Subject: Heavy robot arm for our dealer range

Hello,

We build handling equipment for gear shops and sell it through dealers. They keep losing orders for want of a heavy robot, so we need a floor-mounted six-axis industrial arm, complete with tool hoses and a two-jaw gripper. We plan on 1,000 a year.

It must carry 220 kg at the tool face, gripper included, with the load's centre 300 mm ahead of that face, and reach 2.65 m from the first axis to the wrist centre. The three main joints should manage at least 80°/s and the wrist joints 100°/s. The arm should slew through at least 300° and return to a point within 0.2 mm. Dealers lift with 2-tonne hoists, so keep the whole arm under 1,700 kg.

It bolts to our existing floor plate: eight M24 on an 800 mm circle, in four pairs 15° apart. The tool face is ISO 9409-1-160 with M12 threads. Our cabinet supplies the drives at 480 V three-phase, and 24 V. The tool needs power, signals, a bus, Ethernet and two air lines at 6 bar. The first gripper takes upright gear shafts, 45 mm in diameter and about 10 kg, and must not drop one when the air fails.

The shops run at 5 to 40 °C with coolant mist. ISO 10218-1 applies: the main joints need mechanical stops that hold at full load and speed, and someone must be able to free a joint by hand with the drives off.

Dealers' fitters have hand tools and a hoist. On site they must be able to change a motor or the tool hoses, and reset a joint's zero.

The factory cost should stay under €35,000. We are machine builders with our own machining and gear cutting, but we have no gear grinder, and fitters assemble each arm by hand.

Regards

## Design

**What 220 kg does to each joint**

The load weighs 220 × 9.81 = 2,158 N. The tool face lies 350 mm from the wrist centre, so the load acts 650 mm from it and puts 2,158 × 0.65 = 1,403 N m on axis 5. Axis 4 sees the same when the wrist is bent square.

The links are 320 mm forward to the shoulder, 1,135 mm to the elbow, then 200 mm up and 1,182.5 mm along to the wrist. With the lower arm at its limit of 85°, the reach is 320 + 1,131 + 1,199 = 2,650 mm. There the load alone puts 2,158 × 2.98 = 6,430 N m on the shoulder and 2,158 × 1.85 = 3,990 N m on the elbow. I estimate that the arm's own weight adds 6,000 and 1,400 N m.

**Taking weight off the shoulder**

A bare drive would have to hold about 12,400 N m. A motor of 30 N m through 260:1 holds 7,800, and its reducer is rated at 7,000. Just to get down to 7,000, a counterweight half a metre behind the shoulder would need 5,400 / (9.81 × 0.5) = 1,100 kg, which leaves 600 kg for the whole arm.

Two nested compression springs do the job instead. They pull on a crank of 200 mm with 134 N/mm: 11 kN with the arm upright and 40 kN at full lean. That gives 40 × 0.196 = 7.8 kN m and leaves about 4,600 N m for the drive, which is rated at 6,600. The worst place is a lean of about 35° with the forearm stretched out: the weights pull with about 9,400 N m, the springs return 17.6 × 0.147 = 2.6 kN m, and the drive holds about 6,800, a little over its rating. With the arm 65° back and the forearm stretched forward, the springs push forward with about 6.0 kN m and the load adds 1.8, while the arm's own weight takes back about 2.8. That leaves 5.0 kN m, also within the rating.

**A one-sided lower arm with its motor at the elbow**

A parallel linkage could keep the elbow drive down at the shoulder. The motor and reducer weigh 27 + 57 = 84 kg, so it would save 84 × 9.81 × 1.135 = 935 N m. For that it adds a rod and two bearings and limits the backward swing. I put the drive at the elbow.

The lower arm stands on the right only. Its inner side steps back from about 45 mm off the centre plane at the shoulder to 205 mm at the elbow, so the upper arm can swing past it. It is a hollow casting with 12 mm walls, and the motor cables run inside.

**Six drives from three motor sizes**

To hold the cost, axes 1 to 3 share one 30 N m motor, and axes 5 and 6 share one of 10.5 N m. Bought cycloidal reducers carry five joints on their own main bearings, and a ball bearing supports the far side of axis 5.

- Axis 1, 187:1, gives 3,800 N m rated and 10,600 peak. At full reach the inertia is about 4,000 kg m² (estimate), so it reaches 100°/s in about 0.7 s.
- Axis 2, 260:1, gives 6,600 / 16,500 N m. At 90°/s its motor runs at 3,900 rpm, the fastest of the six.
- Axis 3, 236:1, gives 5,000 / 12,000 N m against about 5,400 needed at full reach.
- Axis 4, 98:1, and axis 5, 162.5:1, are each rated at 1,320 N m against 1,403 from the load alone. Their peaks are 3,800 and 3,300.
- Axis 6, 93:1, is rated at 650 N m, enough for the load to sit 300 mm off its axis.

**Axis 4 turns round its own cables**

Cables and hoses must pass through the forearm, so its tube is hollow and the motor sits beside it. A bought hollow reducer would run with less play, but the cost aim favours gears that the shop can cut. Three spur stages, 17:84, 18:86 and 20:83, drive a tube on two preloaded taper roller bearings. At peak the last mesh carries 3,800 / 0.1245 = 30.5 kN on a 52 mm face of module 3.

Without a gear grinder the flanks stay as hardened, so each mesh gets 0.07 modules of backlash. At the tube that adds up to about 7 minutes of arc, or some 4 either way.

**Castings, plate and bar**

At 1,000 a year the large links are sand-cast in ductile iron and machined only on their fitting faces. Welded boxes would need many hours of labour for the same curved, cored shapes. The wrist body is aluminium because its weight acts at the end of the reach.

Ring clamps (five an arm) and gear covers are gravity die-cast, and motor covers are pressure die-cast. Sheet brackets and flat covers are laser-cut. The base takes the eight M24 in four feet. Even 30 kN m of overturning puts only 4 × 30 / (8 × 0.8) = 19 kN on the worst screw.

**Two bundles through the turning joints**

The motor harness and the tool hoses stay separate, so that a fitter can change the hoses without touching the motors. Both drop through a 110 mm plastic tube in axis 1. There the harness twists 168° over 0.66 m, or 255° a metre. In axis 4 it twists 300° over 0.93 m, or 323° a metre. The harness's cables are torsion grade for 360° a metre; the tool cables are robot cables, whose life in twist is to be tested.

Outside, the hoses run in conduit through five split ring clamps. Tool cables leave the flange behind the tool face through a rubber star, and the two air lines run forwards through the open tool face.

**Holding a shaft when the air fails**

Each jaw has a 56 mm piston: 2,463 mm² × 0.6 MPa = 1,478 N. I allow for guide friction and count on 1,000 N at the vees. Each jaw has two fingers, so eight flanks press with 354 N each and resist sliding with 8 × 354 × 0.1 = 283 N, against a shaft weight of 98 N. When the shaft stands upright, its collar also rests on the fingers. Two racks and a pinion centre the jaws. A double check valve sits directly on the gripper body, so a burst hose cannot empty the cylinders.

**Stopping and freeing the joints**

Axes 2, 3 and 5 meet rubber dampers 1° past their range. Axis 1 meets a soft steel pin of 54 mm that bends and is then replaced. The new pin is 196 mm long and only 163 mm are free under its socket, so the fitters open both bundles' clips in the base, unscrew reducer 1 from it and lift the arm by 40 mm. Axes 4 and 6 turn too far for a fixed stop and rely on counted turns.

Every motor has a brake. Each of six buttons on the frame frees one brake, and only while a seventh is held. All seven lie sunk in a guard. They need 24 V from the cabinet, with its key switch at service, but no drive power. In a power cut, a battery that comes with the arm feeds them through the base's signal socket.

**Building and servicing**

The order is base, reducer 1, frame, reducer 2 and lower arm. The balancer follows, with its springs held until both ends are pinned. The upper arm is built aside with its wrist and joined at the elbow. Then come the harness, the covers, the hoses and the gripper.

Each motor is held by four screws and lifts out with its pinion. Its brake goes with it, so the arm is propped first. Motor 5 also needs the wrist's cable cover and heat shield off, and motor 6 its own rear cover, with axis 5 turned until that looks out of the fork. Axes 2 to 6 have a reamed 8 mm seat on either link, and a gauge across the pair finds the zero. Axis 1 has one seat, in the base, and is at zero when the stop pin stands over it.

**Check against the brief**

- Reach: met, 2,650 mm.
- Payload: met for moves, missed on rated torque. With the load 300 mm out, axes 4 and 5 need at least 1,403 N m against 1,320, axis 2 up to about 6,800 against 6,600, and axis 3 about 5,400 against 5,000. All are within peak. Axes 2 to 5 need motors or reducers rated above these loads and what the heavier drives add to them, at a weight and cost still to be worked out.
- Speed: met; the slowest main joints reach 90°/s and the slowest wrist joint 120°/s. Slew: met, 336°.
- Repeatability of 0.2 mm: missed when the load swings across axis 4's play, since the load centre can shift by 0.00216 × 650 = 1.4 mm, and otherwise to be tested. Axis 4 needs the bought hollow reducer after all, with less than 0.2 / 650 = 0.00031 of play, about 1 minute of arc. At that limit it uses up the whole 0.2 mm, so the arm must be tested with it.
- Mass: open until the stronger drives are chosen. The budget is 1,360 kg as drawn, but an estimate from the pieces is nearer 1,500 kg. That leaves 200 kg for all the changes called for here, so add them up and weigh the first arm.
- Floor plate, tool face, supply and tool lines: met, except that Ethernet runs through M23 signal connectors and is to be tested.
- Gripper: grip met at rest, 283 N against 98 N; holding time without air to be tested. The other 185 N hold an upright 10 kg shaft, even without its collar, up to 185 / 10 = 18.5 m/s² along its length. The arm's hardest stop must still be worked out, and the controller's limits set to stay below that.
- Stops: met on axis 1 by calculation, missed on axes 2 and 3. On axis 1 the load alone carries ½ × 2,396 × 1.745² = 3.6 kJ at full reach and speed, and with the arm it is about 6 kJ. The drive adds 10.6 × 0.05 / 0.303 = 1.7 kJ while the pin gives 50 mm. Of these 7.7 kJ a pin of 42 mm would take only about 4.4. That grows with the cube of the diameter, so 54 mm takes 4.4 × (54 / 42)³ = 9.4 kJ, which leaves some for heavier drives. The pin then bends at up to 276 kN and puts 276,000 × 38 / 44,700 = 235 MPa on its lug, which is 68 mm wide; the iron yields at about 310. What that blow does to the reducers' bearings is to be tested. On axis 2 at full reach the load alone brings ½ × 1,954 × 1.571² = 2.4 kJ onto one rubber pad of 60 × 46 × 19 mm, or 46 J a cm³, where rubber takes a few. Axis 3's pad gets ½ × 753 × 1.571² = 0.9 kJ, so both axes need buffers of longer stroke, sized for load, arm and drive. The dampers are to be tested. These buffers, the stronger drives, axis 4's bought reducer and the brake buttons' 24 V battery and warning plate aren't in the model that follows, and it can't be released without them.
- Freeing by hand: met for opening the brakes, with the cabinet's 24 V or without, but open for a loaded arm. A power cut could otherwise leave someone pinned, so each arm comes with a 24 V battery of 2 Ah, which hangs beside it on a charger. Its plug takes the place of the cabinet's signal plug and feeds only the buttons. It holds a large motor's brake open for 2 / 0.85 = 2.4 hours. Once freed at full reach, axis 3 drops with about 5,400 N m, which nobody can hold, so the arm must hang from the hoist first. A warning plate beside the buttons has to say so, and isn't in the model yet. The rest of ISO 10218-1 is to be assessed.
- Coolant mist: most joints have gaskets, O-rings or lip seals; to be tested. So is the harness, which I expect to run about 24 K over the shop's air.
- Shop at 5 to 40 °C: not shown. The motors' and reducers' ratings at 40 °C, and their drag when started at 5 °C, must be checked with their makers.
- Dealer service: met for motors and zeroing. Changing the hoses on site is to be tested, since the tool cables get their plugs only once they are laid through the arm.
- Cost: not costed. Shared motors, shop-cut gears and sand castings serve it; axis 4's bought reducer and the stronger drives count against it. All of it must be priced against the €35,000 before release.

Two casting points remain. Without a feeder of its own, I expect a void of about 8 cm³ in the frame's rear lug, away from machined faces, and many machined edges of the large castings need deburring by hand. That lug stops axis 2, so the foundry sets a feeder on it, and the first castings are X-rayed.

design.py (build123d, millimetres) builds the pieces and their assembly, and ends with product, the parts list, where each made piece names the folder of its shop programs. Its other words: bodies: what moves as one, the first standing still; joins: how the copies of a body hold; joints: a tree, each at 0 in the pose drawn; stops: copies that meet at the end of a range; loops: pins that close a linkage; couples: gears, screws, belts and cables; springs: their two ends; order: each copy with the way it comes from, and how far; show: about six seconds of the product at work; stands: false if it is held, hung or bolted down; mounted: what a wall, door or bench holds; yearly: how many are made in a year; spec: the ratings, loads, sizes and flows of such a product; drives: what moves each axis; tools: tool points with their payload; harnesses: wires and cables with their ends, holds and runs, cut to length. Part 1 of 6:

FILE: design.py
"""Six-axis industrial arm, 220 kg at 2.65 m, with spring balancer, hose package and two-jaw gripper."""

import math
from bisect import bisect
from dataclasses import dataclass, replace
from functools import cache
from itertools import accumulate

from build123d import *


# ---------------------------------------------------------------- axes
SHOULDER_X, SHOULDER_Z = 320, 780
LOWER_ARM = 1135
ELBOW_OFFSET = 200
UPPER_ARM = 1182.5
TOOL_FACE = 350
POSE = (-34, 50, -9.5, 0, -36, 0)  # from the lower arm upright and the upper arm level
RANGES = ((-168, 168), (-65, 85), (-180, 70), (-300, 300), (-120, 120), (-220, 220))
SPEEDS = (100, 90, 90, 170, 120, 190)

BASE = Location()
FRAME = Rot(0, 0, POSE[0])
ARM = FRAME * Pos(SHOULDER_X, 0, SHOULDER_Z) * Rot(0, POSE[1], 0)
HOUSING = ARM * Pos(0, 0, LOWER_ARM) * Rot(0, POSE[2], 0)
TUBE = HOUSING * Pos(0, 0, ELBOW_OFFSET) * Rot(POSE[3], 0, 0)
TILT = TUBE * Pos(UPPER_ARM, 0, 0) * Rot(0, POSE[4], 0)
TOOL = TILT * Rot(POSE[5], 0, 0)

STOCK = 4  # on the machined faces of large castings
SMALL_STOCK = 2.5
PILOT_PLAY = 0.06  # off the diameter of every spigot
TIGHT = 0.03  # on the diameter of every shaft that is pressed in
SNUG = 0.02  # on the diameter of bearing seats: m5 on shafts, N7 in housings
LEAD = 0.8  # lead-in chamfer of bores and spigots
SLOT_TRAVEL = 0.5  # each way, of a dowel in its slot
CORD, GROOVE, GROOVE_DEPTH = 2.5, 3.4, 2  # O-rings
GASKET_SHEET, GASKET = 1, 0.8  # as cut, and squeezed
SEALING_RING = (12.2, 16, 1.5)  # DIN 7603 for M12, under the oil plugs

# ---------------------------------------------------------------- planes, outlines and plain features
WAYS = {"+x": (1, 0, 0), "-x": (-1, 0, 0), "+y": (0, 1, 0), "-y": (0, -1, 0), "+z": (0, 0, 1), "-z": (0, 0, -1)}


def face(way, x=0, y=0, z=0):
    """The plane through a point that looks the given way."""
    return Plane((x, y, z), (0, 1, 0) if "x" in way else (1, 0, 0), WAYS[way])


def upright(plane):
    """1 or -1: points on a face are given along the piece's own two other axes, whichever way the face looks."""
    return 1 if sum(plane.y_dir) > 0 else -1


def polar(radius, angle, about=(0, 0)):
    return about[0] + radius * math.cos(math.radians(angle)), about[1] + radius * math.sin(math.radians(angle))


def spots(plane, points):
    return [Plane(plane.origin + plane.x_dir * u + plane.y_dir * v * upright(plane), plane.x_dir, plane.z_dir) for u, v in points]


def circle_of(count, across, start=0, without=()):
    return [polar(across / 2, start + 360 * k / count) for k in range(count) if k not in without]


def corners_of(width, height, about=(0, 0)):
    return [(about[0] + u * width / 2, about[1] + v * height / 2) for u, v in ((1, 1), (-1, 1), (-1, -1), (1, -1))]


def closed(arcs):
    """The face inside arcs (start, middle, end) and sharp corners (point,), joined by straight lines."""
    edges = []
    for this, following in zip(arcs, arcs[1:] + arcs[:1]):
        if len(this) == 3:
            edges.append(Edge.make_three_point_arc(*this))
        if (this[-1] - following[0]).length > 1e-6:
            edges.append(Edge.make_line(this[-1], following[0]))
    flat = Face(Wire(edges))
    return flat if flat.normal_at().Z > 0 else -flat


def outline(corners):
    """A flat face through corners (u, v) or (u, v, radius)."""
    points, arcs = [Vector(*c[:2]) for c in corners], []
    for k, (corner, p) in enumerate(zip(corners, points)):
        if len(corner) == 2:
            arcs.append((p,))
            continue
        a, b = (points[k - 1] - p).normalized(), (points[(k + 1) % len(points)] - p).normalized()
        half, radius = math.acos(a.dot(b)) / 2, corner[2]
        back = radius / math.tan(half)
        arcs.append((p + a * back, p + (a + b).normalized() * (radius / math.sin(half) - radius), p + b * back))
    return closed(arcs)


def oblong(u0, u1, v0, v1, radius=0):
    return outline([(u, v, radius) if radius else (u, v) for u, v in ((u0, v0), (u1, v0), (u1, v1), (u0, v1))])


def belt(wheels, inset=0):
    """The face inside a belt laid anticlockwise round circles (u, v, radius)."""
    leaves = [math.degrees(math.atan2(b[1] - a[1], b[0] - a[0]) - math.acos((a[2] - b[2]) / math.dist(a[:2], b[:2]))) for a, b in zip(wheels, wheels[1:] + wheels[:1])]
    wraps = [(leaves[k - 1], (leaves[k] - leaves[k - 1]) % 360) for k in range(len(wheels))]
    return closed([tuple(Vector(*polar(w[2] - inset, start + wrap * f, w)) for f in (0, 0.5, 1)) for w, (start, wrap) in zip(wheels, wraps)])


def along(shape, count, start=0.0):
    """Evenly spaced points on the rim of a flat face."""
    rim = shape.outer_wire()
    return [(round(p.X, 1), round(p.Y, 1)) for p in (rim.position_at((k + start) / count) for k in range(count))]


def disc(across, u=0, v=0):
    return Face(Wire.make_circle(across / 2, Plane((u, v, 0))))


def level(axis, height):
    """The plane square to an axis; on it (u, v) are the two other axes in their order."""
    return {"x": face("+x", x=height), "y": face("-y", y=height), "z": face("+z", z=height)}[axis]


def slab(axis, shape, start, end, edge=0, mode=Mode.ADD, at=BASE):
    """Extrudes a shape along an axis. edge: the radius round both ends, or (at start, at end)."""
    way = Vector(WAYS["+" + axis])
    solid = Solid.extrude(level(axis, start) * shape, way * (end - start))
    for radius, height in zip(edge if isinstance(edge, tuple) else (edge, edge), (start, end)):
        if radius:
            solid = solid.fillet(radius, [e for e in solid.edges() if all(abs((e @ t).dot(way) - height) < 1e-4 for t in (0, 0.5, 1))])
    add(at * solid, mode=mode)


def tapered(axis, sections, mode=Mode.ADD, smooth=False):
    """Lofts through (height, shape) along an axis."""
    add(Solid.make_loft([(level(axis, height) * shape).outer_wire() for height, shape in sections], ruled=not smooth), mode=mode)


def turned(profile, plane=Plane.XY, mode=Mode.ADD):
    """Revolves corners (radius, height) or (radius, height, fillet) about the plane's normal."""
    revolve(plane.location * (Plane.XZ * outline(profile)), Axis(plane.origin, plane.z_dir), mode=mode)


def sleeve(inner, outer, start, end, plane=Plane.XY, mode=Mode.ADD):
    turned([(inner / 2, start), (outer / 2, start), (outer / 2, end), (inner / 2, end)], plane, mode)


def boss(plane, across, height, stock=SMALL_STOCK):
    """A cast boss with draft, whose machined top is the plane."""
    turned([(0, -height), (across / 2 + 0.05 * height, -height), (across / 2, stock), (0, stock)], plane)


def steps(*lands):
    """A turned contour from lands (diameter, from, to) or (diameter, from, to, chamfer at from, chamfer at to). Chamfers of bores are negative."""
    points = []
    for across, start, end, *chamfers in lands:
        first, last = chamfers or (0, 0)
        points += [(across / 2 - first, start)] * bool(first) + [(across / 2, start + abs(first)), (across / 2, end - abs(last))] + [(across / 2 - last, end)] * bool(last)
    return [p for k, p in enumerate(points) if k == 0 or p != points[k - 1]]


@dataclass
class Round:
    """A lathe piece along z: its outside and its bore as (radius, z), both with z rising. A blind bore ends at radius 0."""
    outside: list
    bore: list = ()

    def turn(self):
        low, high = self.outside[0][1], self.outside[-1][1]
        bore = list(self.bore)
        shut_low, shut_high = not bore or bore[0][1] > low, not bore or bore[-1][1] < high
        turned([(0, low)] * shut_low + self.outside + [(0, high)] * shut_high + bore[::-1])


# ---------------------------------------------------------------- machined features
PITCH = {3: 0.5, 4: 0.7, 5: 0.8, 6: 1, 8: 1.25, 10: 1.5, 12: 1.75, 16: 2}
CLEARANCE = {3: 3.4, 4: 4.5, 5: 5.5, 6: 6.6, 8: 9, 10: 11, 12: 13.5, 16: 17.5}
COUNTERBORE = {3: 6.5, 4: 8, 5: 10, 6: 12, 8: 15, 10: 18, 12: 20, 16: 26}
HEAD = {3: 5.5, 4: 7, 5: 8.5, 6: 10, 8: 13, 10: 16, 12: 18, 16: 24}  # ISO 4762
HEX_KEY = {3: 2.5, 4: 3, 5: 4, 6: 5, 8: 6, 10: 8, 12: 10, 16: 14}


@dataclass
class Mill:
    """A milled face, bore or pocket: all inside shape (a diameter or a flat face) from rise above the plane to depth below it."""
    name: str
    plane: Plane
    shape: object
    depth: float = 0
    rise: float = 0
    cored: object = 0  # the diameter or flat face that is open already
    lead: float = 0

    def tools(self):
        if isinstance(self.shape, Face):
            flat = self.shape if upright(self.plane) > 0 else self.shape.rotate(Axis.X, 180)
            return [Solid.extrude(self.plane.offset(-self.depth) * flat, self.plane.z_dir * (self.depth + self.rise + 0.5))]
        r, top = self.shape / 2, self.rise + 0.5
        mouth = [(r, -self.lead), (r + self.lead + top, top)] if self.lead else [(r, top)]
        return [self.plane * Solid.revolve(Plane.XZ * outline([(0, -self.depth), (r, -self.depth), *mouth, (0, top)]), 360, Axis.Z)]


@dataclass
class Holes:
    """Holes at seats, to depth at their full diameter. kind: drill, flat (bottom) or ream; thread: the tapped length; point: the drill's angle."""
    name: str
    seats: list
    d: float
    depth: float
    kind: str = "drill"
    rise: float = 0
    thread: float = 0
    pitch: float = 0
    point: float = 140

    def tools(self):
        r, top = self.d / 2, self.rise + 0.5
        core = r - self.pitch / 2
        tip = 0 if self.kind == "flat" else core / math.tan(math.radians(self.point / 2))
        wall = [(core, -self.thread), (r, -self.thread)] if self.thread else []
        tool = Solid.revolve(Plane.XZ * outline([(0, -self.depth - tip), (core, -self.depth), *wall, (r, top), (0, top)]), 360, Axis.Z)
        return [seat * tool for seat in self.seats]


def machine(cuts):
    if cuts:
        add([tool for cut in cuts for tool in cut.tools()], mode=Mode.SUBTRACT, clean=False)


@dataclass
class Screws:
    """A set of cap screws: seats are the faces under their heads, grip the thickness that they clamp."""
    seats: list
    d: int
    length: int
    grip: float
    fine: float = 0

    def points(self):
        return [(s.origin.dot(s.x_dir), s.origin.dot(s.y_dir) * upright(s)) for s in self.seats]

    def at(self, *places):
        return Screws([Plane(p * s.location) for p in places for s in self.seats], self.d, self.length, self.grip, self.fine)

    def clear(self, under=0):
        return Holes(f"holes for M{self.d}", [s.offset(-under) for s in self.seats], CLEARANCE[self.d], self.grip - under + 1)

    def clear_from_behind(self):
        return Holes(f"holes for M{self.d}", [Plane(s.offset(-self.grip).origin, s.x_dir, -s.z_dir) for s in self.seats], CLEARANCE[self.d], self.grip + 3)

    def sunk(self, rise, across=0):
        return Holes(f"seats for M{self.d}", self.seats, across or COUNTERBORE[self.d], 0, "flat", rise)

    def tapped(self, through=False):
        pitch = self.fine or PITCH[self.d]
        thread = math.ceil(self.length - self.grip + (3.6 if through else 1.6) * pitch)
        return Holes(f"M{self.d}", [s.offset(-self.grip) for s in self.seats], self.d, thread + math.ceil(1.6 * pitch), thread=thread, pitch=pitch)

    def threads(self):
        """The same tapped holes in a bought unit."""
        holes = self.tapped()
        return [{"male": False, "d": self.d, "pitch": holes.pitch, "from": tuple(s.origin), "to": tuple(s.offset(-holes.thread).origin)} for s in holes.seats]


def dowel_slot(plane, at, toward, width, depth):
    """A short slot for a dowel. It points at the other dowel or the pilot, so that their distance may stray."""
    heading = math.degrees(math.atan2(toward[1] - at[1], toward[0] - at[0]))
    return Mill("dowel slot", plane, belt([(*polar(side * SLOT_TRAVEL, heading, at), width / 2) for side in (-1, 1)]), depth)


def oil_plugs(*seats):
    return Screws(list(seats), 12, 12, 0, fine=1.5)  # DIN 908 M12x1.5


def oil_ports(plugs, depth, rise=STOCK):
    return [plugs.sunk(rise, 26), plugs.tapped(), Holes("oil way", plugs.seats, 10.5, depth)]


# ---------------------------------------------------------------- sculpted bodies
def section(x, y0, y1, z0, z1, n, mid, slope, side):
    """The outline across X at x: y0 to y1 wide at height mid, z0 to z1 high. n: 2 an ellipse, 3 full, 6 nearly square; (above, below) if they differ. Both halves lean in from mid by slope, the draft."""
    y, half, edges = (y0 + y1) / 2, (y1 - y0) / 2, []
    for high, power in zip((z1 - mid, z0 - mid), n if isinstance(n, tuple) else (n, n)):
        if abs(high) < 1e-6:
            edges.append(Edge.make_line((x, y1, mid), (x, y0, mid)))
            continue
        lean = min(slope * abs(high), 0.6 * half)
        turns = [k * math.pi / 400 for k in range(401)]
        rise = [abs(math.sin(t)) ** (2 / power) if 0 < k < 400 else 0 for k, t in enumerate(turns)]
        fine = [Vector(x, y + (half - lean * r) * math.copysign(abs(math.cos(t)) ** (2 / power), math.cos(t)), mid + high * r) for t, r in zip(turns, rise)]
        run = [0, *accumulate((b - a).length for a, b in zip(fine, fine[1:]))]
        spots = [(bisect(run, s := run[-1] * k / 12) - 1, s) for k in range(1, 12)]
        points = [fine[0], *(fine[i] + (fine[i + 1] - fine[i]) * ((s - run[i]) / (run[i + 1] - run[i])) for i, s in spots), fine[-1]]
        ways = [Vector(0, -lean, way * high).normalized() * (run[-1] / 12) for way in (1, -1)]
        edges.append(Edge.make_spline(points, ways, parameters=list(range(13)), scale=False))
    return Wire([edges[side < 0], Edge.make_line((x, y0, mid), (x, y1, mid))] if side else edges)


def rounded(s, depth, how):
    """Rows that close the end s over depth: a "dome", a barrel about "y" or "z" (which narrows at its tip, for draft), or "flat" with an edge of that radius."""
    x, y0, y1, z0, z1, n, mid = s
    y, out = (y0 + y1) / 2, []
    for f in (0.12, 0.2, 0.3, 0.4, 0.5, 0.6, 0.7, 0.8, 0.87, 0.93, 0.97, 0.99, 1):
        fy, fz = {"dome": (f, f), "y": (1, f), "z": (f, 1 - (1 - f) ** 4 * 1.3), "flat": (1, 1)}[how]
        edge = abs(depth) * (1 - f) * (how == "flat")
        out.append((x + depth * (1 - math.sqrt(1 - f * f)), y + (y0 - y) * fy + edge, y + (y1 - y) * fy - edge, mid + (z0 - mid) * fz + edge, mid + (z1 - mid) * fz - edge, n, mid))
    return out


def even(rows):
    """Rows at even steps, on curves that pass through the given ones and never overshoot them: a loft through uneven sections bulges."""
    flat = [(*r[:5], *(r[5] if isinstance(r[5], tuple) else (r[5], r[5])), r[6]) for r in rows]
    steps = [math.hypot(b[0] - a[0], max(abs(v - u) for u, v in zip(a[1:5], b[1:5]))) for a, b in zip(flat, flat[1:])]
    rates = [[(v - u) / h for u, v in zip(a, b)] for a, b, h in zip(flat, flat[1:], steps)]
    slopes = [rates[0], *([2 * p * q / (p + q) if p * q > 0 else 0 for p, q in zip(a, b)] for a, b in zip(rates, rates[1:])), rates[-1]]
    out, count = [], min(max(round(sum(steps) / 15), 20), 40)
    for i in range(count):
        s, k = i * sum(steps) / (count - 1), 0
        while k < len(steps) - 1 and s > steps[k]:
            s, k = s - steps[k], k + 1
        t, h = s / steps[k], steps[k]
        r = [(1 + 2 * t) * (1 - t) ** 2 * a + t * (1 - t) ** 2 * h * p + t * t * (3 - 2 * t) * b + t * t * (t - 1) * h * q for a, b, p, q in zip(flat[k], flat[k + 1], slopes[k], slopes[k + 1])]
        out.append((*r[:5], (r[5], r[6]), r[7]))
    return out


def laid(rows, wall, start, end, past):
    rows = [(*r[:5], r[5] if len(r) > 5 else 2.5, r[6] if len(r) > 6 else (r[3] + r[4]) / 2) for r in rows]
    if wall:
        slope = lambda k, i: (rows[min(k + 1, len(rows) - 1)][i] - rows[max(k - 1, 0)][i]) / (rows[min(k + 1, len(rows) - 1)][0] - rows[max(k - 1, 0)][0])
        rows = [(r[0], *(r[i] + wall * math.hypot(1, slope(k, i)) * (1 if i % 2 else -1) for i in range(1, 5)), *r[5:]) for k, r in enumerate(rows)]
    for way, how in ((1, start), (-1, end)):
        first, rest = (rows[0], rows[1:]) if way > 0 else (rows[-1], rows[-2::-1])
        first = (first[0] + way * (wall if how else -past * bool(wall)), *first[1:])
        rows = ((rounded(first, way * max(how[0] - wall, 1), how[1]) if how else [first]) + rest)[::way]
    return even(rows)


def body(rows, wall=0.0, start=None, end=None, side=0, past=1.0, draft=1.5, at=Plane.XY):
    """A smooth solid along X through rows (x, y0, y1, z0, z1, n, mid); n and mid may be left off; mid = z0 (a flat bottom) is for solid bodies with square or dome ends only.
    start, end: (depth, "dome", "y", "z" or "flat") closes that end inside the first or last x, round or with an edge radius, and the next row lies further in than depth; None cuts it square and leaves it open.
    With wall: the room inside, which runs past an open end. side: 1 or -1 gives only what lies above or below mid; a room then reaches 1 past it, so that a half shell is the one less the other. at: where X, Y and Z lie."""
    rows = [(*r[:6], r[6] - side * bool(wall)) for r in laid(rows, wall, start, end, past)]
    near = [(rows[max(k - 1, 0)], rows[min(k + 1, len(rows) - 1)]) for k in range(len(rows))]
    steep = [min(math.hypot(1, max(abs(b[1] - a[1]), abs(b[2] - a[2])) / (b[0] - a[0])), 4) for a, b in near]
    return Solid.make_loft([at * section(*r, math.tan(math.radians(draft)) * s, side) for r, s in zip(rows, steep)])


ALONG_Z = Plane((0, 0, 0), (0, 0, 1), (0, 1, 0))  # rows are then (z, x0, x1, y0, y1, n)
ALONG_ARM = Plane((0, 0, 0), (0, 0, 1), (-1, 0, 0))  # rows are then (z, y0, y1, -x1, -x0, n)


# ---------------------------------------------------------------- gears
@dataclass
class Gear:
    module: float
    count: int
    start: float
    end: float
    backlash: float = 0.06

    @property
    def pitch_radius(self):
        return self.module * self.count / 2

    @property
    def tip(self):
        return self.module * (self.count + 2)

    def hob(self):
        """Cuts involute teeth of 20 degrees, with a tooth on +x."""
        base, root, tip = self.pitch_radius * math.cos(math.radians(20)), self.pitch_radius - 1.25 * self.module, self.tip / 2 + 0.1
        involute = lambda r: math.tan(math.acos(min(base / r, 1))) - math.acos(min(base / r, 1))
        half = lambda r: math.degrees((math.pi * self.module / 2 - self.backlash) / 2 / self.pitch_radius + involute(self.pitch_radius) - involute(r))
        low, arcs = max(base, root), []
        for k in range(self.count):
            flank = lambda r, side: Vector(*polar(r, 360 * k / self.count + side * half(r)))
            radii = (low, 0.55 * low + 0.45 * tip, tip)
            foot = root < low - 0.05
            arcs += [(flank(root, -1),)] * foot + [tuple(flank(r, -1) for r in radii), tuple(flank(r, 1) for r in radii[::-1])] + [(flank(root, 1),)] * foot
        slab("z", Face(disc(self.tip + 2).outer_wire(), [closed(arcs).outer_wire()]), self.start, self.end, mode=Mode.SUBTRACT)


def centres(one, other):
    return one.pitch_radius + other.pitch_radius


def meshed(gear, angle, other, toward):
    """The angle at which the other gear, lying in the direction toward, meshes with a gear that stands at angle."""
    return toward + 180 + 180 / other.count - (angle - toward) * gear.count / other.count


@dataclass(frozen=True)
class Key:
    """A DIN 6885 A parallel key on the +x side of a shaft along z; if paired, a second lies opposite."""
    width: float
    height: float
    length: float
    shaft: float
    middle: float
    paired: bool = False

    @property
    def floor(self):
        return self.shaft / 2 - round(0.6 * self.height, 1)

    @property
    def roof(self):
        return self.floor + self.height + 0.3

    def shape(self, inset=0):
        reach = (self.length - self.width) / 2
        return belt([(0, self.middle - reach, self.width / 2), (0, self.middle + reach, self.width / 2)], inset)

    def seats(self, rise=0.2):
        return [Mill("key seat", face(way).offset(self.shaft / 2), self.shape(), self.shaft / 2 - self.floor, rise) for way in ("+x", "-x")[:1 + self.paired]]

    def broach(self):
        slab("z", oblong(-self.roof * self.paired, self.roof, -self.width / 2, self.width / 2), self.middle - 60, self.middle + 60, mode=Mode.SUBTRACT)


@cache
def make_key(key):
    with BuildPart() as part:
        slab("x", key.shape(0.01), key.floor, key.floor + key.height)
    return part.part


# ---------------------------------------------------------------- standard parts
@cache
def make_screw(d, length):
    with BuildPart() as screw:
        Round(steps((d, -length, 0, 0.1 * d, 0), (HEAD[d], 0, d, 0, 0.1 * d))).turn()
        with BuildSketch(Plane.XY.offset(d)):
            RegularPolygon(HEX_KEY[d] / 2, 6, major_radius=False)
        extrude(amount=-0.55 * d, mode=Mode.SUBTRACT)
    return screw.part


@cache
def make_oil_plug():
    with BuildPart() as plug:
        Round(steps((12, -12, 0, 1, 0), (17, 0, 3, 0, 0.5))).turn()
        with BuildSketch(Plane.XY.offset(3)):
            RegularPolygon(3, 6, major_radius=False)
        extrude(amount=-7, mode=Mode.SUBTRACT)
    return plug.part


@cache
def make_dowel(d, length):
    with BuildPart() as dowel:
        Round(steps((d, 0, length, d / 10, d / 10))).turn()
    return dowel.part


@cache
def make_inner_ring(bore, outer, width):
    """A rolling bearing stands on z = 0. Its row of balls or rollers is drawn as a ridge on the inner ring"""
    mean, ridge = (bore + outer) / 4, (outer - bore) / 12
    with BuildPart() as ring:
        turned([(bore / 2, 0, 1), (mean - ridge, 0), (mean - ridge, 0.2 * width), (mean + ridge, 0.35 * width), (mean + ridge, 0.65 * width), (mean - ridge, 0.8 * width), (mean - ridge, width), (bore / 2, width, 1)])
    return ring.part


@cache
def make_cone(bore, outer, width):
    """The inner ring of a taper roller bearing that is fitted apart from its cup. It stands on its wide end; its rollers are drawn as one with it"""
    mean, rise = (bore + outer) / 4, (outer - bore) / 12
    with BuildPart() as cone:
        turned([(bore / 2, 0, 1), (mean + rise, 0), (mean - rise, width), (bore / 2, width, 1)])
    return cone.part


def make_cup(bore, outer, width):
    mean, rise = (bore + outer) / 4 + 0.03, (outer - bore) / 12
    with BuildPart() as cup:
        turned([(mean + rise, 0), (outer / 2, 0, 1), (outer / 2, width, 1), (mean - rise, width)])
    return cup.part


def make_outer_ring(bore, outer, width):
    mean, ridge = (bore + outer) / 4 + 0.05, (outer - bore) / 12
    with BuildPart() as ring:
        turned([(mean + ridge, 0), (outer / 2, 0, 1), (outer / 2, width, 1), (mean + ridge, width), (mean, 0.725 * width + 0.03), (mean + ridge, 0.65 * width + 0.03), (mean + ridge, 0.35 * width - 0.03), (mean, 0.275 * width - 0.03)])
    return ring.part


def make_lip_seal(shaft, outer, width):
    r, room = shaft / 2, (outer - shaft) / 2
    with BuildPart() as seal:
        turned([(r + a * room, b * width) for a, b in ((0.2, 0), (0.93, 0), (1, 0.1), (1, 0.9), (0.93, 1), (0.75, 1), (0.75, 0.3), (0.3, 0.3), (0.3, 0.95), (0.2, 0.95), (0, 0.72), (0.2, 0.3))])
    return seal.part


@dataclass(frozen=True)
class Seal:
    """An O-ring about z: in a groove round a spigot of that diameter, or with that bore in a face that looks up."""
    across: float
    z: float
    in_face: bool = False

    @property
    def bore(self):
        return self.across if self.in_face else self.across - 2 * GROOVE_DEPTH

    @property
    def place(self):
        return Pos(0, 0, self.z - self.in_face * GROOVE_DEPTH / 2)

    def groove(self):
        if self.in_face:
            sleeve(self.bore + CORD - GROOVE, self.bore + CORD + GROOVE, self.z - GROOVE_DEPTH, self.z, mode=Mode.SUBTRACT)
        else:
            sleeve(self.bore, self.across + 2, self.z - GROOVE / 2, self.z + GROOVE / 2, mode=Mode.SUBTRACT)


@cache
def make_o_ring(bore):
    with BuildPart() as ring:
        Torus((bore + CORD) / 2, CORD / 2)
    return ring.part


@cache
def make_locking_nut():
    with BuildPart() as nut:
        with BuildSketch():
            RegularPolygon(6.5, 6, major_radius=False)
        extrude(amount=6.8)
        Round([(6.1, 6.8), (5.2, 9.2)]).turn()
        sleeve(0, 8, 0, 9.2, mode=Mode.SUBTRACT)
    return nut.part


@cache
def make_bush(bore, outer, length):
    with BuildPart() as bush:
        sleeve(bore, outer, 0, length)
    return bush.part


@cache
def make_grommet(bore, hole, wall):
    """A slit grommet in a wall under z = 0; its hole squeezes it onto the cables."""
    with BuildPart() as grommet:
        Round(steps((hole + 6, -wall - 3, -wall, 2, 0), (hole + 1, -wall, 0), (hole + 6, 0, 3, 0, 1)), steps((bore, -wall - 3, 3, -2, -2))).turn()
    return grommet.part


def grease_ports(seats, depth):
    return Holes("grease port", seats, 6, depth, thread=7, pitch=1)


@cache
def make_grease_nipple():
    with BuildPart() as nipple:
        with BuildSketch():
            RegularPolygon(3.5, 6, major_radius=False)
        extrude(amount=3)
        Round(steps((6, -5, 0, 0.6, 0))).turn()
        turned([(0, 1.8), (1, 1.8), (2.6, 3), (0, 3)], mode=Mode.SUBTRACT)
    return nipple.part


CLIP_BAND, CLIP_WIDTH, CLIP_LEG = 2.8, 16, 10  # rubber-lined P-clips
CLIP_SCREW = Screws([face("+z", z=2)], 6, 12, 2)


@dataclass
class Clip:
    """A P-clip for a bundle of diameter d, screwed to a seat; the bundle runs along the seat's y axis, turned by angle."""
    seat: Plane
    d: float
    angle: float = 0

    @property
    def place(self):
        return self.seat.location * Rot(0, 0, self.angle)

    @property
    def eye(self):
        return self.place * Pos(-self.d / 2 - CLIP_LEG, 0, self.d / 2 + CLIP_BAND) * Rot(-90, 0, 0)

    @property
    def screw(self):
        return CLIP_SCREW.at(self.seat.location)

    def cuts(self):
        return [replace(self.screw.tapped(), name="clip screw")]


@cache
def make_clip(d):
    middle = (-d / 2 - CLIP_LEG, d / 2 + CLIP_BAND)
    with BuildPart() as clip:
        slab("z", outline([(middle[0] + 1, -CLIP_WIDTH / 2), (8, -CLIP_WIDTH / 2, 6), (8, CLIP_WIDTH / 2, 6), (middle[0] + 1, CLIP_WIDTH / 2)]), 0, CLIP_SCREW.grip)
        slab("y", disc(d + 2 * CLIP_BAND - 0.2, *middle), -CLIP_WIDTH / 2, CLIP_WIDTH / 2)
        slab("y", disc(d, *middle), -CLIP_WIDTH, CLIP_WIDTH, mode=Mode.SUBTRACT)
        machine([CLIP_SCREW.clear()])
    return clip.part


# ---------------------------------------------------------------- sheet pieces
@dataclass
class Sheet:
    """A flat piece on z = 0, or one folded about lines x = const. Shape and holes are those of the blank; a fold is (x, angle), upward if positive. The side x = 0 stays flat."""
    thickness: float
    shape: Face
    holes: list = ()
    folds: list = ()

    def allowance(self, angle):
        return math.radians(abs(angle)) * 1.38 * self.thickness  # inside radius of one thickness

    def blank(self):
        return Face(self.shape.outer_wire(), [h.outer_wire() for h in self.holes])

    def fold(self):
        t, blank = self.thickness, Solid.extrude(self.blank(), (0, 0, self.thickness))
        legs = []
        for x, angle in self.folds:
            side = math.copysign(1, x)
            start, end = x - side * self.allowance(angle) / 2, x + side * self.allowance(angle) / 2
            hinge = Axis((start, 0, 2 * t if angle > 0 else -t), (0, -side * math.copysign(1, angle), 0))
            leg = blank.split(Plane((end, 0, 0), z_dir=(side, 0, 0)))
            blank = blank.split(Plane((start, 0, 0), z_dir=(-side, 0, 0)))
            roots = [f for f in blank.faces().filter_by(Axis.X) if abs(f.center().X - start) < 1e-4]
            legs += [*(Solid.revolve(root, abs(angle), hinge) for root in roots), leg.translate((start - end, 0, 0)).rotate(hinge, abs(angle))]
        add([blank, *legs])


def drilled(points, across):
    return [disc(across, *p) for p in points]


def fold_at(inside, thickness):
    """Where the line of a square fold lies in the blank, so that the leg's inner face stands at inside."""
    return inside - thickness + math.pi / 4 * 1.38 * thickness


def up_leg(inside, thickness, height):
    """Where a point of that leg lies in the blank, at a height over the inner face of the flat side."""
    return fold_at(inside, thickness) + fold_at(height, thickness)


def sheet_piece(sheet, cuts=()):
    with BuildPart() as part:
        sheet.fold()
        machine(cuts)
    return part.part


def gasket_of(shape, *holes):
    return Sheet(GASKET_SHEET, shape, holes)


IN_GAP = Pos(0, 0, (GASKET - GASKET_SHEET) / 2)  # a gasket on the face z = 0


# ---------------------------------------------------------------- end stops and zero marks
# A damper is a pad bonded to a steel plate. It stands on z = 0, on a cast ear that bears the blow; its screws only keep it there.
DAMPER_LONG, DAMPER_WIDE, DAMPER_HIGH, DAMPER_PLATE = 60, 46, 24, 5
DAMPER_SCREWS = Screws(spots(face("+z", z=DAMPER_PLATE), [(-18, 0), (18, 0)]), 6, 16, DAMPER_PLATE)
OVERRUN = 1  # degrees from the end of an axis's range to its damper


def damper_outline(inset=0):
    return oblong(inset - DAMPER_LONG / 2, DAMPER_LONG / 2 - inset, inset - DAMPER_WIDE / 2, DAMPER_WIDE / 2 - inset, 6 - inset)


def damper_plate():
    return Sheet(DAMPER_PLATE, damper_outline(), drilled(DAMPER_SCREWS.points(), CLEARANCE[6]))


@cache
def make_damper_plate():
    return sheet_piece(damper_plate())


@cache
def make_damper():
    with BuildPart() as damper:
        tapered("z", [(DAMPER_PLATE, damper_outline()), (DAMPER_HIGH, damper_outline(1))])
        fillet(damper.edges().group_by(Axis.Z)[-1], 3)
        for seat in DAMPER_SCREWS.seats:
            turned([(0, 0), (5.6, 0), (6.2, DAMPER_HIGH), (0, DAMPER_HIGH)], seat, Mode.SUBTRACT)
    return damper.part


def damper_place(radius, angle, y, way, back=0):
    """A damper whose face lies back from the plane through the y axis at an angle from x. It looks anticlockwise (way 1) or clockwise (-1), its length along the radius."""
    return Rot(0, -angle, 0) * face("+z" if way > 0 else "-z", radius, y).offset(-DAMPER_HIGH - back).location


def damper_ear(inner, outer, depth, angle, way):
    """The outline in x and z of the ear behind such a damper, between two radii."""
    corners = [(math.sqrt(r * r - t * t), -way * t, 6) for r, t in ((inner, DAMPER_HIGH), (outer, DAMPER_HIGH), (outer - 8, DAMPER_HIGH + 0.6 * depth), (inner + 2, DAMPER_HIGH + depth))]
    return Rot(0, 0, angle) * outline(corners)


def gauge_seat(plane):
    return Holes("gauge seat", [plane], 8, 10, "ream", 1, point=118)


# ---------------------------------------------------------------- servo motors: the flange on z = 0, the shaft toward -z, the cables toward +x
MOTOR_ROOM = 42  # depth of the connection room
MOTOR_COVER, MOTOR_COVER_WALL = 16, 3
GLAND_COVER, GLAND_NOSE, GLAND_SEAL = 6, 14, 2.5
MOTOR_PILOT = 12  # depth of its bore


@dataclass(frozen=True)
class Motor:
    side: int
    length: int
    flange: int
    pilot: int
    circle: int
    screw: int
    screw_length: int
    shaft: int
    reach: int
    pin: int

    @property
    def notch(self):
        return round(self.circle / 8 ** 0.5 - HEAD[self.screw] / 2 - 2)

    @property
    def room(self):
        return self.side - 26

    @property
    def gland(self):
        return face("+x", self.side / 2, 0, self.length - MOTOR_ROOM / 2)

    @property
    def seal(self):
        return Seal(self.room + 6, self.length, in_face=True)

    @property
    def pilot_seal(self):
        return Seal(self.pilot, -6.5)

    def section(self, inset=0):
        a, h = self.notch - inset, self.side / 2 - inset
        quarter = [(h, a, 7 - inset), (a, a, 6 + inset), (a, h, 7 - inset)]
        return outline([(c * u - s * v, s * u + c * v, r) for c, s in ((1, 0), (0, 1), (-1, 0), (0, -1)) for u, v, r in quarter])

    def screws(self):
        return Screws(spots(face("+z", z=self.flange), circle_of(4, self.circle, 45)), self.screw, self.screw_length, self.flange)

    def cover_screws(self):
        return Screws(spots(face("+z", z=self.length + MOTOR_COVER_WALL), corners_of(2 * self.notch - 20, self.side - 20)), 5, 12, MOTOR_COVER_WALL)

    def gland_screws(self):
        return GLAND_SCREWS.at(self.gland.location)

    def pin_seat(self, hub):
        return face("+x", hub / 2, 0, -self.reach / 2)

    def pin_hole(self, hub):
        return Holes("cross pin", [self.pin_seat(hub)], self.pin, hub + 1, "ream")

    def hub_bore(self):
        return [(0, -self.reach - 1), *steps((self.shaft, -self.reach - 1, -4, 0, -LEAD))]


LARGE = Motor(side=170, length=245, flange=15, pilot=130, circle=200, screw=10, screw_length=30, shaft=32, reach=45, pin=8)  # axes 1 to 3
MEDIUM = Motor(side=130, length=250, flange=14, pilot=110, circle=145, screw=8, screw_length=30, shaft=24, reach=34, pin=6)  # axis 4
SMALL = Motor(side=110, length=190, flange=12, pilot=80, circle=126, screw=8, screw_length=25, shaft=19, reach=30, pin=6)  # axes 5 and 6
SMALL_LEAD_IN = [(0, -5), (SMALL.pilot / 2 - 1.5, -5), (SMALL.pilot / 2 + 2.5, -1), (0, -1)]  # cast at the mouth of its bore, for the O-ring
LARGE_HUB, SMALL_HUB = 48, 36
GLAND_SCREWS = Screws(spots(face("+z", z=GLAND_COVER), [(-21, 0), (21, 0)]), 4, 12, GLAND_COVER)
LARGE_LEADS, SMALL_LEADS = 17, 13  # a motor's three cables, across
SOCKET_GAP = 24  # between a motor's power and signal sockets
MOTOR_NOTCH = 44  # motor 6 has no gland: its cables leave the connection room by a notch, under the tilting housing's cover


def motor_lengths(motor):
    """Where the magnets end, the brake starts and ends, and the resolver ends."""
    last = motor.length - MOTOR_ROOM - 5
    return last - 22 - motor.side // 5, last - 17 - motor.side // 5, last - 17, last


@cache
def make_stator(motor, notched=False):
    half, floor = motor.side / 2, motor.length - MOTOR_ROOM
    with BuildPart() as stator:
        slab("z", oblong(-half, half, -half, half, 10), 0, motor.flange)
        slab("z", motor.section(0.2), motor.flange, motor.length)
        Round(steps((motor.pilot - PILOT_PLAY, 1 - MOTOR_PILOT, 0, LEAD, 0)), [*steps((motor.pilot - 16, 1 - MOTOR_PILOT, -3.5)), (0, -3.5)]).turn()
        motor.pilot_seal.groove()
        for turn in range(0, 360, 90):
            for y in (-0.2 * motor.side, 0.2 * motor.side):
                slab("x", oblong(y - 4, y + 4, 0.3 * motor.length, floor - 12, 3.9), half - 3, half, mode=Mode.SUBTRACT, at=Rot(0, 0, turn))
        sleeve(0, motor.room, motor.flange + 5, motor_lengths(motor)[3], mode=Mode.SUBTRACT)
        sleeve(0, motor.shaft + 6.1, -4, motor.flange + 5, mode=Mode.SUBTRACT)
        machine([motor.screws().clear()])
        sleeve(0, motor.room, floor, motor.length, mode=Mode.SUBTRACT)
        slab("z", oblong(-motor.room / 2, -motor.room / 2 + 18, -25, 25), floor, floor + 32)
        if notched:
            slab("z", oblong(0, motor.side, -MOTOR_NOTCH / 2, MOTOR_NOTCH / 2), floor, motor.length, mode=Mode.SUBTRACT)
        else:
            sleeve(0, 24, -20, 0, motor.gland, Mode.SUBTRACT)
            slab("x", Face(oblong(-27, 27, floor + 4, motor.length - 4).outer_wire(), [disc(24, 0, motor.gland.origin.Z).outer_wire()]), half - 1, half)
            motor.seal.groove()
            machine([motor.cover_screws().tapped(), motor.gland_screws().tapped()])
    return stator.part


@cache
def make_rotor(motor):
    magnets, _, _, end = motor_lengths(motor)
    with BuildPart() as rotor:
        Round(steps((motor.shaft - 0.02, -motor.reach, -4, 1, 0), (motor.shaft + 6, -4, motor.flange + 5.1), (0.6 * motor.room, motor.flange + 5.1, magnets), (motor.shaft, magnets, end - 0.1))).turn()
        machine([motor.pin_hole(motor.shaft)])
    return rotor.part


@cache
def make_winding(motor):
    with BuildPart() as winding:
        sleeve(0.6 * motor.room + 1.6, motor.room, motor.flange + 5, motor_lengths(motor)[0])
    return winding.part


@cache
def make_brake(motor):
    _, start, end, _ = motor_lengths(motor)
    with BuildPart() as brake:
        Round(steps((motor.room - 8, start, start + 4), (0.7 * motor.room, start + 4, start + 8), (motor.room, start + 8, end)), steps((motor.shaft + 0.2, start, end))).turn()
    return brake.part


@cache
def make_resolver(motor):
    _, _, start, end = motor_lengths(motor)
    with BuildPart() as resolver:
        sleeve(motor.shaft + 0.6, motor.shaft + 32, start + 2, end)
    return resolver.part


def motor_cover(motor):
    """A die-cast tray that lies on the motor's O-ring, its rim round the screw heads. Its origin is the motor's rear face."""
    wall = MOTOR_COVER_WALL
    with BuildPart() as cover:
        tapered("z", [(0, motor.section()), (MOTOR_COVER - 6, motor.section(0.3))])
        tapered("z", [(wall, motor.section(wall + 0.6)), (MOTOR_COVER, motor.section(wall))], Mode.SUBTRACT)
        turned([(0, 1), (motor.room / 2, 1), (motor.room / 2 - 4, MOTOR_COVER, 6), (0, MOTOR_COVER)])
        turned([(0, 0), (motor.room / 2 - wall, 0), (motor.room / 2 - wall - 3.5, MOTOR_COVER - wall, 3), (0, MOTOR_COVER - wall)], mode=Mode.SUBTRACT)
        machine([motor.cover_screws().at(Pos(0, 0, -motor.length)).clear()])
    return cover.part


def gland_cover_outline():
    return oblong(-27, 27, -17, 17, 6)


def gland_cover_cuts(bundle):
    top, round_nose = face("+z", z=GLAND_NOSE), Face(oblong(-28, 28, -18, 18, 6).outer_wire(), [disc(bundle + 12).outer_wire()])
    return [Mill("nose", top, round_nose, GLAND_NOSE - GLAND_COVER), Holes("seal bore", [top], bundle + 2 * GLAND_SEAL, GLAND_NOSE + 1), GLAND_SCREWS.clear()]


def gland_cover(bundle):
    with BuildPart() as cover:
        slab("z", gland_cover_outline(), GASKET, GLAND_NOSE)
        machine(gland_cover_cuts(bundle))
    return cover.part


def gland_gasket():
    return gasket_of(gland_cover_outline(), disc(24), *drilled(GLAND_SCREWS.points(), 4.5))


@cache
def make_gland_gasket():
    return sheet_piece(gland_gasket())


def make_gland_seal(bundle):
    return make_bush(bundle, bundle + 2 * GLAND_SEAL + 1.2, GLAND_NOSE)


def pinion_blank(motor, gear, hub):
    """A cup on the motor's shaft, a neck for the hob to run out in, and the teeth."""
    neck, foot = min(hub, math.floor(gear.tip - 4.5 * gear.module - 1.5 * (gear.tip < hub))), -motor.reach - 6
    between = [(neck, gear.end, foot), (hub, foot, -4, 1, 0.5)] if neck < hub else [(hub, gear.end, -4, 0, 0.5)]
    return Round(steps((gear.tip, gear.start, gear.end, 1, 0.5), *between), motor.hub_bore())


@cache
def make_large_motor_cover():
    return motor_cover(LARGE)


def make_medium_motor_cover():
    return motor_cover(MEDIUM)


def make_small_motor_cover():
    return motor_cover(SMALL)


@cache
def make_large_gland_cover():
    return gland_cover(LARGE_LEADS)


@cache
def make_small_gland_cover():
    return gland_cover(SMALL_LEADS)


def make_input_gear(motor, hub, length):
    """The input gear that comes with a cycloidal reducer; its teeth aren't drawn"""
    with BuildPart() as gear:
        Round(steps((hub - 14, -length, -motor.reach - 6, 1, 0), (hub, -motor.reach - 6, -4)), motor.hub_bore()).turn()
        machine([motor.pin_hole(hub)])
    return gear.part


def round_piece(blank, cuts=(), gear=None, keyway=None):
    with BuildPart() as part:
        blank.turn()
        if gear:
            gear.hob()
        if keyway:
            keyway.broach()
        machine(cuts)
    return part.part


def race(radius, start, end, play=0):
    """The seam between a reducer's case and its output: a pair of angular-contact rows, drawn as one ridge"""
    return [(radius + play, start), (radius + play, start + 14 - play), (radius + 5 + play, start + 19 - play), (radius + 5 + play, end - 19 + play), (radius + play, end - 14 + play), (radius + play, end)]


# ---------------------------------------------------------------- ring clamps of the hose package: the conduit along z, the foot toward -y
RING_OUTER, RING_BORE, RING_WIDTH = 155, 112, 32
RING_FOOT, RING_FOOT_WIDTH = 85, 76
RING_SPLIT = 0.5  # each half ends short of the middle, so that the screws draw the ring shut
RING_FOOT_SCREWS = Screws(spots(face("+y", y=-RING_FOOT + 13), [(-20, 0), (20, 0)]), 8, 25, 13)
RING_CAP_SCREWS = Screws(spots(face("+y", y=16), [(-66, 0), (66, 0)]), 6, 30, 16 + RING_SPLIT)
CONDUIT, WRIST_CONDUIT, SLEEVE_NOSE, SLEEVE_SLIT = 80, 66, 30, 3


def ring_at(centre, foot, way):
    """The place of a ring clamp whose foot points one way, and whose conduit runs another."""
    return Plane(centre, (-Vector(WAYS[foot])).cross(Vector(WAYS[way])), WAYS[way]).location


# ---------------------------------------------------------------- base
BASE_SOLE, BASE_TOP, BASE_HALF = 16, 130, 312
FOOT_CIRCLE, FOOT_SPREAD, FOOT_HOLE, FOOT_TOP = 800, 15, 30, 54  # for eight M24 floor screws
FOOT_ANGLES = (45, 135, 225, 315)
FOOT_HOLES = [polar(FOOT_CIRCLE / 2, a + side * FOOT_SPREAD / 2) for a in FOOT_ANGLES for side in (-1, 1)]
FIXTURE_HOLES = Holes("fixture holes", spots(face("-z"), [polar(FOOT_CIRCLE / 2, a) for a in FOOT_ANGLES]), 6.6, FOOT_TOP - 8)
TUNNEL_HALF, TUNNEL_TOP = 180, 198
BOX_END, BOX_START, BOX_SHEET = -618, -478, 2
TUNNEL_END, TUNNEL_INSIDE, TUNNEL_ROOF = BOX_END + GASKET, -602, -385  # the casting runs on inside the box, as its floor and its two gasket faces
BOX_WINDOW = oblong(-140, 140, 32, 176, 14)
STOP_RADIUS = 303
STOP_LUG = [(118, -348, 68), (198, -340, 42), (202, -339, 34), (240, -334, 34), (272, -330, 4)]  # height, rear face and half width: its gable lets the stop pin bend over it
TRUNK, ARM_TRUNK, HOSES = 32, 28, 35  # across: the motor harness before and after the branches to motors 1 and 2, and the hose package

REDUCER_1_SPIGOT, REDUCER_1_FLANGE, REDUCER_1_BODY, REDUCER_1_OUTPUT = 440, 550, 486, 400
REDUCER_1_TOP, REDUCER_1_INPUT, REDUCER_1_BORE, REDUCER_1_LAND = 295, 200, 132, 524
REDUCER_1_SCREWS = Screws(spots(face("+z", z=BASE_TOP + 16), circle_of(20, 508, 9)), 12, 35, 16)
BOX_SCREWS = Screws(spots(face("-x", x=BOX_END - BOX_SHEET), [*((y, z) for y in (-150, -50, 50, 150) for z in (24, 186)), (-160, 105), (160, 105)]), 6, 12, BOX_SHEET + GASKET)
BOX_LID_SCREWS = Screws(spots(face("+z", z=TUNNEL_TOP + GASKET + BOX_SHEET), [(x, side * (TUNNEL_HALF - 9)) for x in (-595, -495, -395) for side in (-1, 1)]), 6, 12, BOX_SHEET + GASKET)
BASE_CLIPS = [Clip(face("+z", -420, 79, 52), TRUNK, 90), Clip(face("+z", -420, -74, 46), HOSES, -90)]
EARTH_SCREW = Screws([face("+z", -470, 135, 42)], 6, 12, 0)
POWER_SOCKET, SIGNAL_SOCKET = (75, 70), (75, 145)  # (y, z) in the rear wall
HOSE_SOCKETS = [(y, z) for y in (-20, -62, -104) for z in (52, 96)]
BULKHEAD_HOLE = 22


def foot():
    """A foot along +x: a pad under two screws, a pointed plate, and a rib on each side."""
    u, v = polar(FOOT_CIRCLE / 2, FOOT_SPREAD / 2)
    with BuildPart() as part:
        slab("y", outline([(250, BASE_SOLE, 9), (408, BASE_SOLE, 9), (408, 70, 20), (352, 124, 30), (250, 124, 9)]), -128, 128, 8)
        slab("z", oblong(338, 560, -104, 104, 34), 44, 200, (10, 0), Mode.SUBTRACT)
        slab("z", outline([(345, -118), (412, -118, 20), (535, 0, 36), (412, 118, 20), (345, 118)]), BASE_SOLE + 6, 45, 4)
        slab("z", belt([(u, -v, 42), (u, v, 42)]), -STOCK, BASE_SOLE + 10)
        for side in (-1, 1):
            boss(face("+z", u, side * v, FOOT_TOP), 46, 12)
    return part.part


@cache
def base_casting():
    one_foot = foot()
    skirt = lambda inset: oblong(-BASE_HALF + inset, BASE_HALF - inset, -BASE_HALF + inset, BASE_HALF - inset, 265 - inset)
    with BuildPart() as base:
        tapered("z", [(BASE_SOLE - 1, skirt(0)), (BASE_TOP - 2, skirt(14))])
        fillet(base.edges().group_by(Axis.Z)[-1], 14)
        turned([(0, 100), *steps((REDUCER_1_FLANGE + 2, 100, BASE_TOP - 1), (REDUCER_1_LAND, BASE_TOP - 1, BASE_TOP + STOCK)), (0, BASE_TOP + STOCK)])
        add([Rot(0, 0, a) * one_foot for a in FOOT_ANGLES])
        slab("y", outline([(TUNNEL_END - STOCK, BASE_SOLE), (-250, BASE_SOLE), (-250, 120), (-286, 120, 10), (-350, TUNNEL_TOP + STOCK, 20), (TUNNEL_END - STOCK, TUNNEL_TOP + STOCK)]), -TUNNEL_HALF, TUNNEL_HALF)
        chamfer(base.edges().filter_by(Axis.Z).group_by(Axis.X)[0], STOCK + 2)  # room for the bends of the connector box
        tapered("z", [(z, oblong(rear, -281, -half, half, 3)) for z, rear, half in STOP_LUG])
        slab("y", outline([(281, 30, 7), (368, 30, 7), (368, 120, 20), (350, 190, 14), (281, 190, 7)]), -55, 55, 6)  # calibration lug
        tapered("z", [(0, skirt(12)), (BASE_TOP - 42, skirt(23)), (BASE_TOP - 32, skirt(34))], Mode.SUBTRACT)
        sleeve(0, REDUCER_1_SPIGOT - 2 * STOCK, 90, 140, mode=Mode.SUBTRACT)
        slab("y", outline([(315, 20), (353, 20), (353, 118, 20), (339, 174, 8), (299, 174, 8)]), -40, 40, mode=Mode.SUBTRACT)
        way = outline([(TUNNEL_INSIDE, BASE_SOLE + 13), (-230, BASE_SOLE + 13), (-230, 97), (-287, 97, 20), (-357, TUNNEL_TOP - 14, 8), (TUNNEL_ROOF, TUNNEL_TOP - 14), (TUNNEL_ROOF, 210), (TUNNEL_INSIDE, 210)])
        slab("y", way, 18 - TUNNEL_HALF, TUNNEL_HALF - 18, mode=Mode.SUBTRACT)
        slab("x", BOX_WINDOW, BOX_END - 10, TUNNEL_INSIDE + 1, mode=Mode.SUBTRACT)
        for seat, stock in [*((clip.seat, 0) for clip in BASE_CLIPS), (EARTH_SCREW.seats[0], SMALL_STOCK)]:
            boss(seat, 22, seat.origin.Z - BASE_SOLE - 8, stock)
    return base.part


def base_cuts():
    top, sole = face("+z", z=BASE_TOP), face("-z")
    return [
        *(Mill("foot", sole, belt([(*a, 44), (*b, 44)]), rise=STOCK) for a, b in zip(FOOT_HOLES[::2], FOOT_HOLES[1::2])),
        Holes("floor screws", spots(sole, FOOT_HOLES), FOOT_HOLE, FOOT_TOP + STOCK, "flat"), FIXTURE_HOLES,
        Mill("reducer face", top, REDUCER_1_LAND + 2, rise=STOCK, cored=REDUCER_1_SPIGOT - 2 * STOCK),
        Mill("reducer pilot", top, REDUCER_1_SPIGOT, 16, cored=REDUCER_1_SPIGOT - 2 * STOCK, lead=LEAD),
        Mill("lid face", face("+z", z=TUNNEL_TOP), oblong(BOX_END - 15, -345, -TUNNEL_HALF - 12, TUNNEL_HALF + 12, 11), rise=STOCK),
        Holes("washer seats", spots(face("+z", z=FOOT_TOP), FOOT_HOLES), 50, 0, "flat", SMALL_STOCK),
        Holes("earth seat", EARTH_SCREW.seats, 26, 0, "flat", SMALL_STOCK),
        *(cut for clip in BASE_CLIPS for cut in clip.cuts()),
        REDUCER_1_SCREWS.tapped(), BOX_LID_SCREWS.tapped(), EARTH_SCREW.tapped(),
        Mill("box face", face("-x", x=TUNNEL_END), oblong(-TUNNEL_HALF - 6, TUNNEL_HALF + 6, BASE_SOLE - 6, TUNNEL_TOP + 10, 11), rise=STOCK, cored=BOX_WINDOW), BOX_SCREWS.tapped(),
        gauge_seat(face("+z", STOP_RADIUS, 0, 190)),  # under the stop pin, when axis 1 is at zero
        Holes("drain", [face("-y", 0, -BASE_HALF, 26)], 10, 17)]


def make_base():
    casting = base_casting()
    with BuildPart() as base:
        add(casting)
        machine(base_cuts())
    return base.part


BOX_PLACE = face("+x", x=BOX_END - BOX_SHEET).location


def connector_box():
    leg = lambda x: up_leg(TUNNEL_HALF, BOX_SHEET, x - BOX_END)
    holes = [oblong(POWER_SOCKET[0] - 40, POWER_SOCKET[0] + 40, POWER_SOCKET[1] - 18, POWER_SOCKET[1] + 18, 3), *drilled([SIGNAL_SOCKET, *HOSE_SOCKETS], BULKHEAD_HOLE + 0.4),
             *drilled(POWER_SOCKET_SCREWS.points(), 4.5), *drilled(BOX_SCREWS.points(), 7)]
    return Sheet(BOX_SHEET, oblong(-leg(BOX_START), leg(BOX_START), BASE_SOLE, TUNNEL_TOP - 0.5, 2), holes, [(side * fold_at(TUNNEL_HALF, BOX_SHEET), 90) for side in (-1, 1)])

def connector_lid():
    return Sheet(BOX_SHEET, oblong(BOX_END - 16, -372, -TUNNEL_HALF - 4, TUNNEL_HALF + 4, 6), drilled(BOX_LID_SCREWS.points(), 7))


def box_gasket():
    return gasket_of(oblong(3 - TUNNEL_HALF, TUNNEL_HALF - 3, BASE_SOLE, TUNNEL_TOP - 0.5, 4), BOX_WINDOW, *drilled(BOX_SCREWS.points(), 6.6))


def box_lid_gasket():
    return gasket_of(oblong(BOX_END + 1, -372, -TUNNEL_HALF, TUNNEL_HALF, 4), oblong(TUNNEL_INSIDE, TUNNEL_ROOF, 18 - TUNNEL_HALF, TUNNEL_HALF - 18, 4), *drilled(BOX_LID_SCREWS.points(), 6.6))


POWER_SOCKET_SCREWS = Screws(spots(face("+x", x=BOX_END), corners_of(96, 32, POWER_SOCKET)), 4, 8, BOX_SHEET)


def make_power_socket():
    """A heavy-duty panel connector: its housing outside the rear wall, its insert through it."""
    y, z = POWER_SOCKET
    with BuildPart() as socket:
        slab("x", oblong(y - 54, y + 54, z - 23, z + 23, 4), BOX_END - BOX_SHEET - 12, BOX_END - BOX_SHEET)
        slab("x", oblong(y - 39.7, y + 39.7, z - 17.7, z + 17.7, 3), BOX_END - 30, BOX_END + 22)
        slab("x", oblong(y - 36, y + 36, z - 14, z + 14, 2), BOX_END - 30, BOX_END - 16, mode=Mode.SUBTRACT)
        machine([POWER_SOCKET_SCREWS.tapped()])
    return socket.part


BULKHEAD_FRONT, BULKHEAD_BACK, AIR_WAY = 26, 18, 5


@cache
def make_bulkhead(bore=0):
    """A round panel connector or hose coupling: its collar bears on z = 0, its M22 neck points to -z."""
    with BuildPart() as part:
        Round(steps((BULKHEAD_HOLE, -BULKHEAD_BACK, 0, 1, 0), (30, 0, 6), (24, 6, BULKHEAD_FRONT, 0, 1)), steps((bore, -BULKHEAD_BACK, BULKHEAD_FRONT)) if bore else ()).turn()
    return part.part


@cache
def make_bulkhead_nut():
    with BuildPart() as nut:
        with BuildSketch():
            RegularPolygon(13.5, 6, major_radius=False)
            Circle(BULKHEAD_HOLE / 2, mode=Mode.SUBTRACT)
        extrude(amount=5)
    return nut.part


# ---------------------------------------------------------------- axis 1
CENTRE_GEAR, PINION_1 = Gear(2.5, 110, 305, 333), Gear(2.5, 22, -77, -45)
MOTOR_1_ANGLE, TURNTABLE_TOP = 135, 380
MOTOR_1_AT = polar(centres(CENTRE_GEAR, PINION_1), MOTOR_1_ANGLE)
MOTOR_1_SEAT = face("+z", *MOTOR_1_AT, TURNTABLE_TOP)
MOTOR_1 = MOTOR_1_SEAT.location * Rot(0, 0, MOTOR_1_ANGLE)
FRAME_SCREWS = Screws(spots(face("-z", z=REDUCER_1_TOP - 116), circle_of(18, 350, MOTOR_1_ANGLE, without=(0,))), 16, 140, 116)
OUTPUT_1_SEAL = Seal(305, REDUCER_1_TOP, in_face=True)
CENTRE_GEAR_WEB = 323
CENTRE_GEAR_SCREWS = Screws(spots(face("+z", z=CENTRE_GEAR_WEB), circle_of(8, 176)), 8, 30, CENTRE_GEAR_WEB - CENTRE_GEAR.start)
SEAL_1, SEAL_1_AT = (150, 180, 12), 344
CENTRE_GEAR_BLANK = Round(steps((CENTRE_GEAR.tip, CENTRE_GEAR.start, CENTRE_GEAR.end, 1, 1)),
                          steps((SEAL_1[0], CENTRE_GEAR.start, CENTRE_GEAR_WEB, -LEAD, 0), (194, CENTRE_GEAR_WEB, CENTRE_GEAR.end, 0, -0.5)))
GUARD_TUBE, GUARD_FLANGE, GUARD_FOOT = 120, 8, 126
PROTECTION_TUBE = Round(steps((GUARD_TUBE - 0.3, GUARD_FOOT, TURNTABLE_TOP, 1.5, 0), (154, TURNTABLE_TOP, TURNTABLE_TOP + GUARD_FLANGE, 0, 0.5)), steps((110, GUARD_FOOT, TURNTABLE_TOP + GUARD_FLANGE, -2, -4)))
PROTECTION_SCREWS = Screws(spots(face("+z", z=TURNTABLE_TOP + GUARD_FLANGE), circle_of(4, 138)), 5, 16, GUARD_FLANGE)


def make_reducer_1_case():
    with BuildPart() as case:
        outside = steps((REDUCER_1_SPIGOT - PILOT_PLAY, BASE_TOP - 12, BASE_TOP, 1, 0), (REDUCER_1_FLANGE, BASE_TOP, 196, 0, 5), (REDUCER_1_BODY, 196, REDUCER_1_TOP - 7, 0, 2))
        Round(outside, race(REDUCER_1_OUTPUT / 2, BASE_TOP - 12, REDUCER_1_TOP - 7, 0.03)).turn()
        pocket = Solid.extrude(Pos(0, 0, BASE_TOP + 16) * oblong(REDUCER_1_BODY / 2 + 1, 320, -25, 25, 14), (0, 0, 60))
        add([Rot(0, 0, math.degrees(math.atan2(y, x))) * pocket for x, y in REDUCER_1_SCREWS.points()], mode=Mode.SUBTRACT)
        machine([REDUCER_1_SCREWS.clear()])
    return case.part


def make_reducer_1_output():
    r = REDUCER_1_OUTPUT / 2
    with BuildPart() as output:
        Round([*race(r, BASE_TOP - 12, REDUCER_1_TOP - 7, -0.03)[:-1], (r - 0.03, REDUCER_1_TOP - 1), (r - 1, REDUCER_1_TOP)], race(REDUCER_1_INPUT / 2, BASE_TOP - 12, REDUCER_1_TOP, 0.05)).turn()
        OUTPUT_1_SEAL.groove()
        machine([FRAME_SCREWS.sunk(62), FRAME_SCREWS.clear()])
    return output.part


def make_reducer_1_input():
    r, top = REDUCER_1_INPUT / 2, SEAL_1_AT + SEAL_1[2] + 2
    with BuildPart() as hollow:
        Round([*race(r, BASE_TOP - 12, REDUCER_1_TOP)[:-1], (r, CENTRE_GEAR.start), *steps((SEAL_1[0] - 0.04, CENTRE_GEAR.start, top, 0, 1.5))], steps((REDUCER_1_BORE, BASE_TOP - 12, top, -22, 0))).turn()
        machine([CENTRE_GEAR_SCREWS.tapped()])
    return hollow.part


def protection_tube_cuts():
    return [PROTECTION_SCREWS.clear()]


def make_connector_box():
    return sheet_piece(connector_box())


def make_connector_lid():
    return sheet_piece(connector_lid())


def make_box_gasket():
    return sheet_piece(box_gasket())


def make_box_lid_gasket():
    return sheet_piece(box_lid_gasket())


def make_centre_gear():
    return round_piece(CENTRE_GEAR_BLANK, [CENTRE_GEAR_SCREWS.clear()], CENTRE_GEAR)
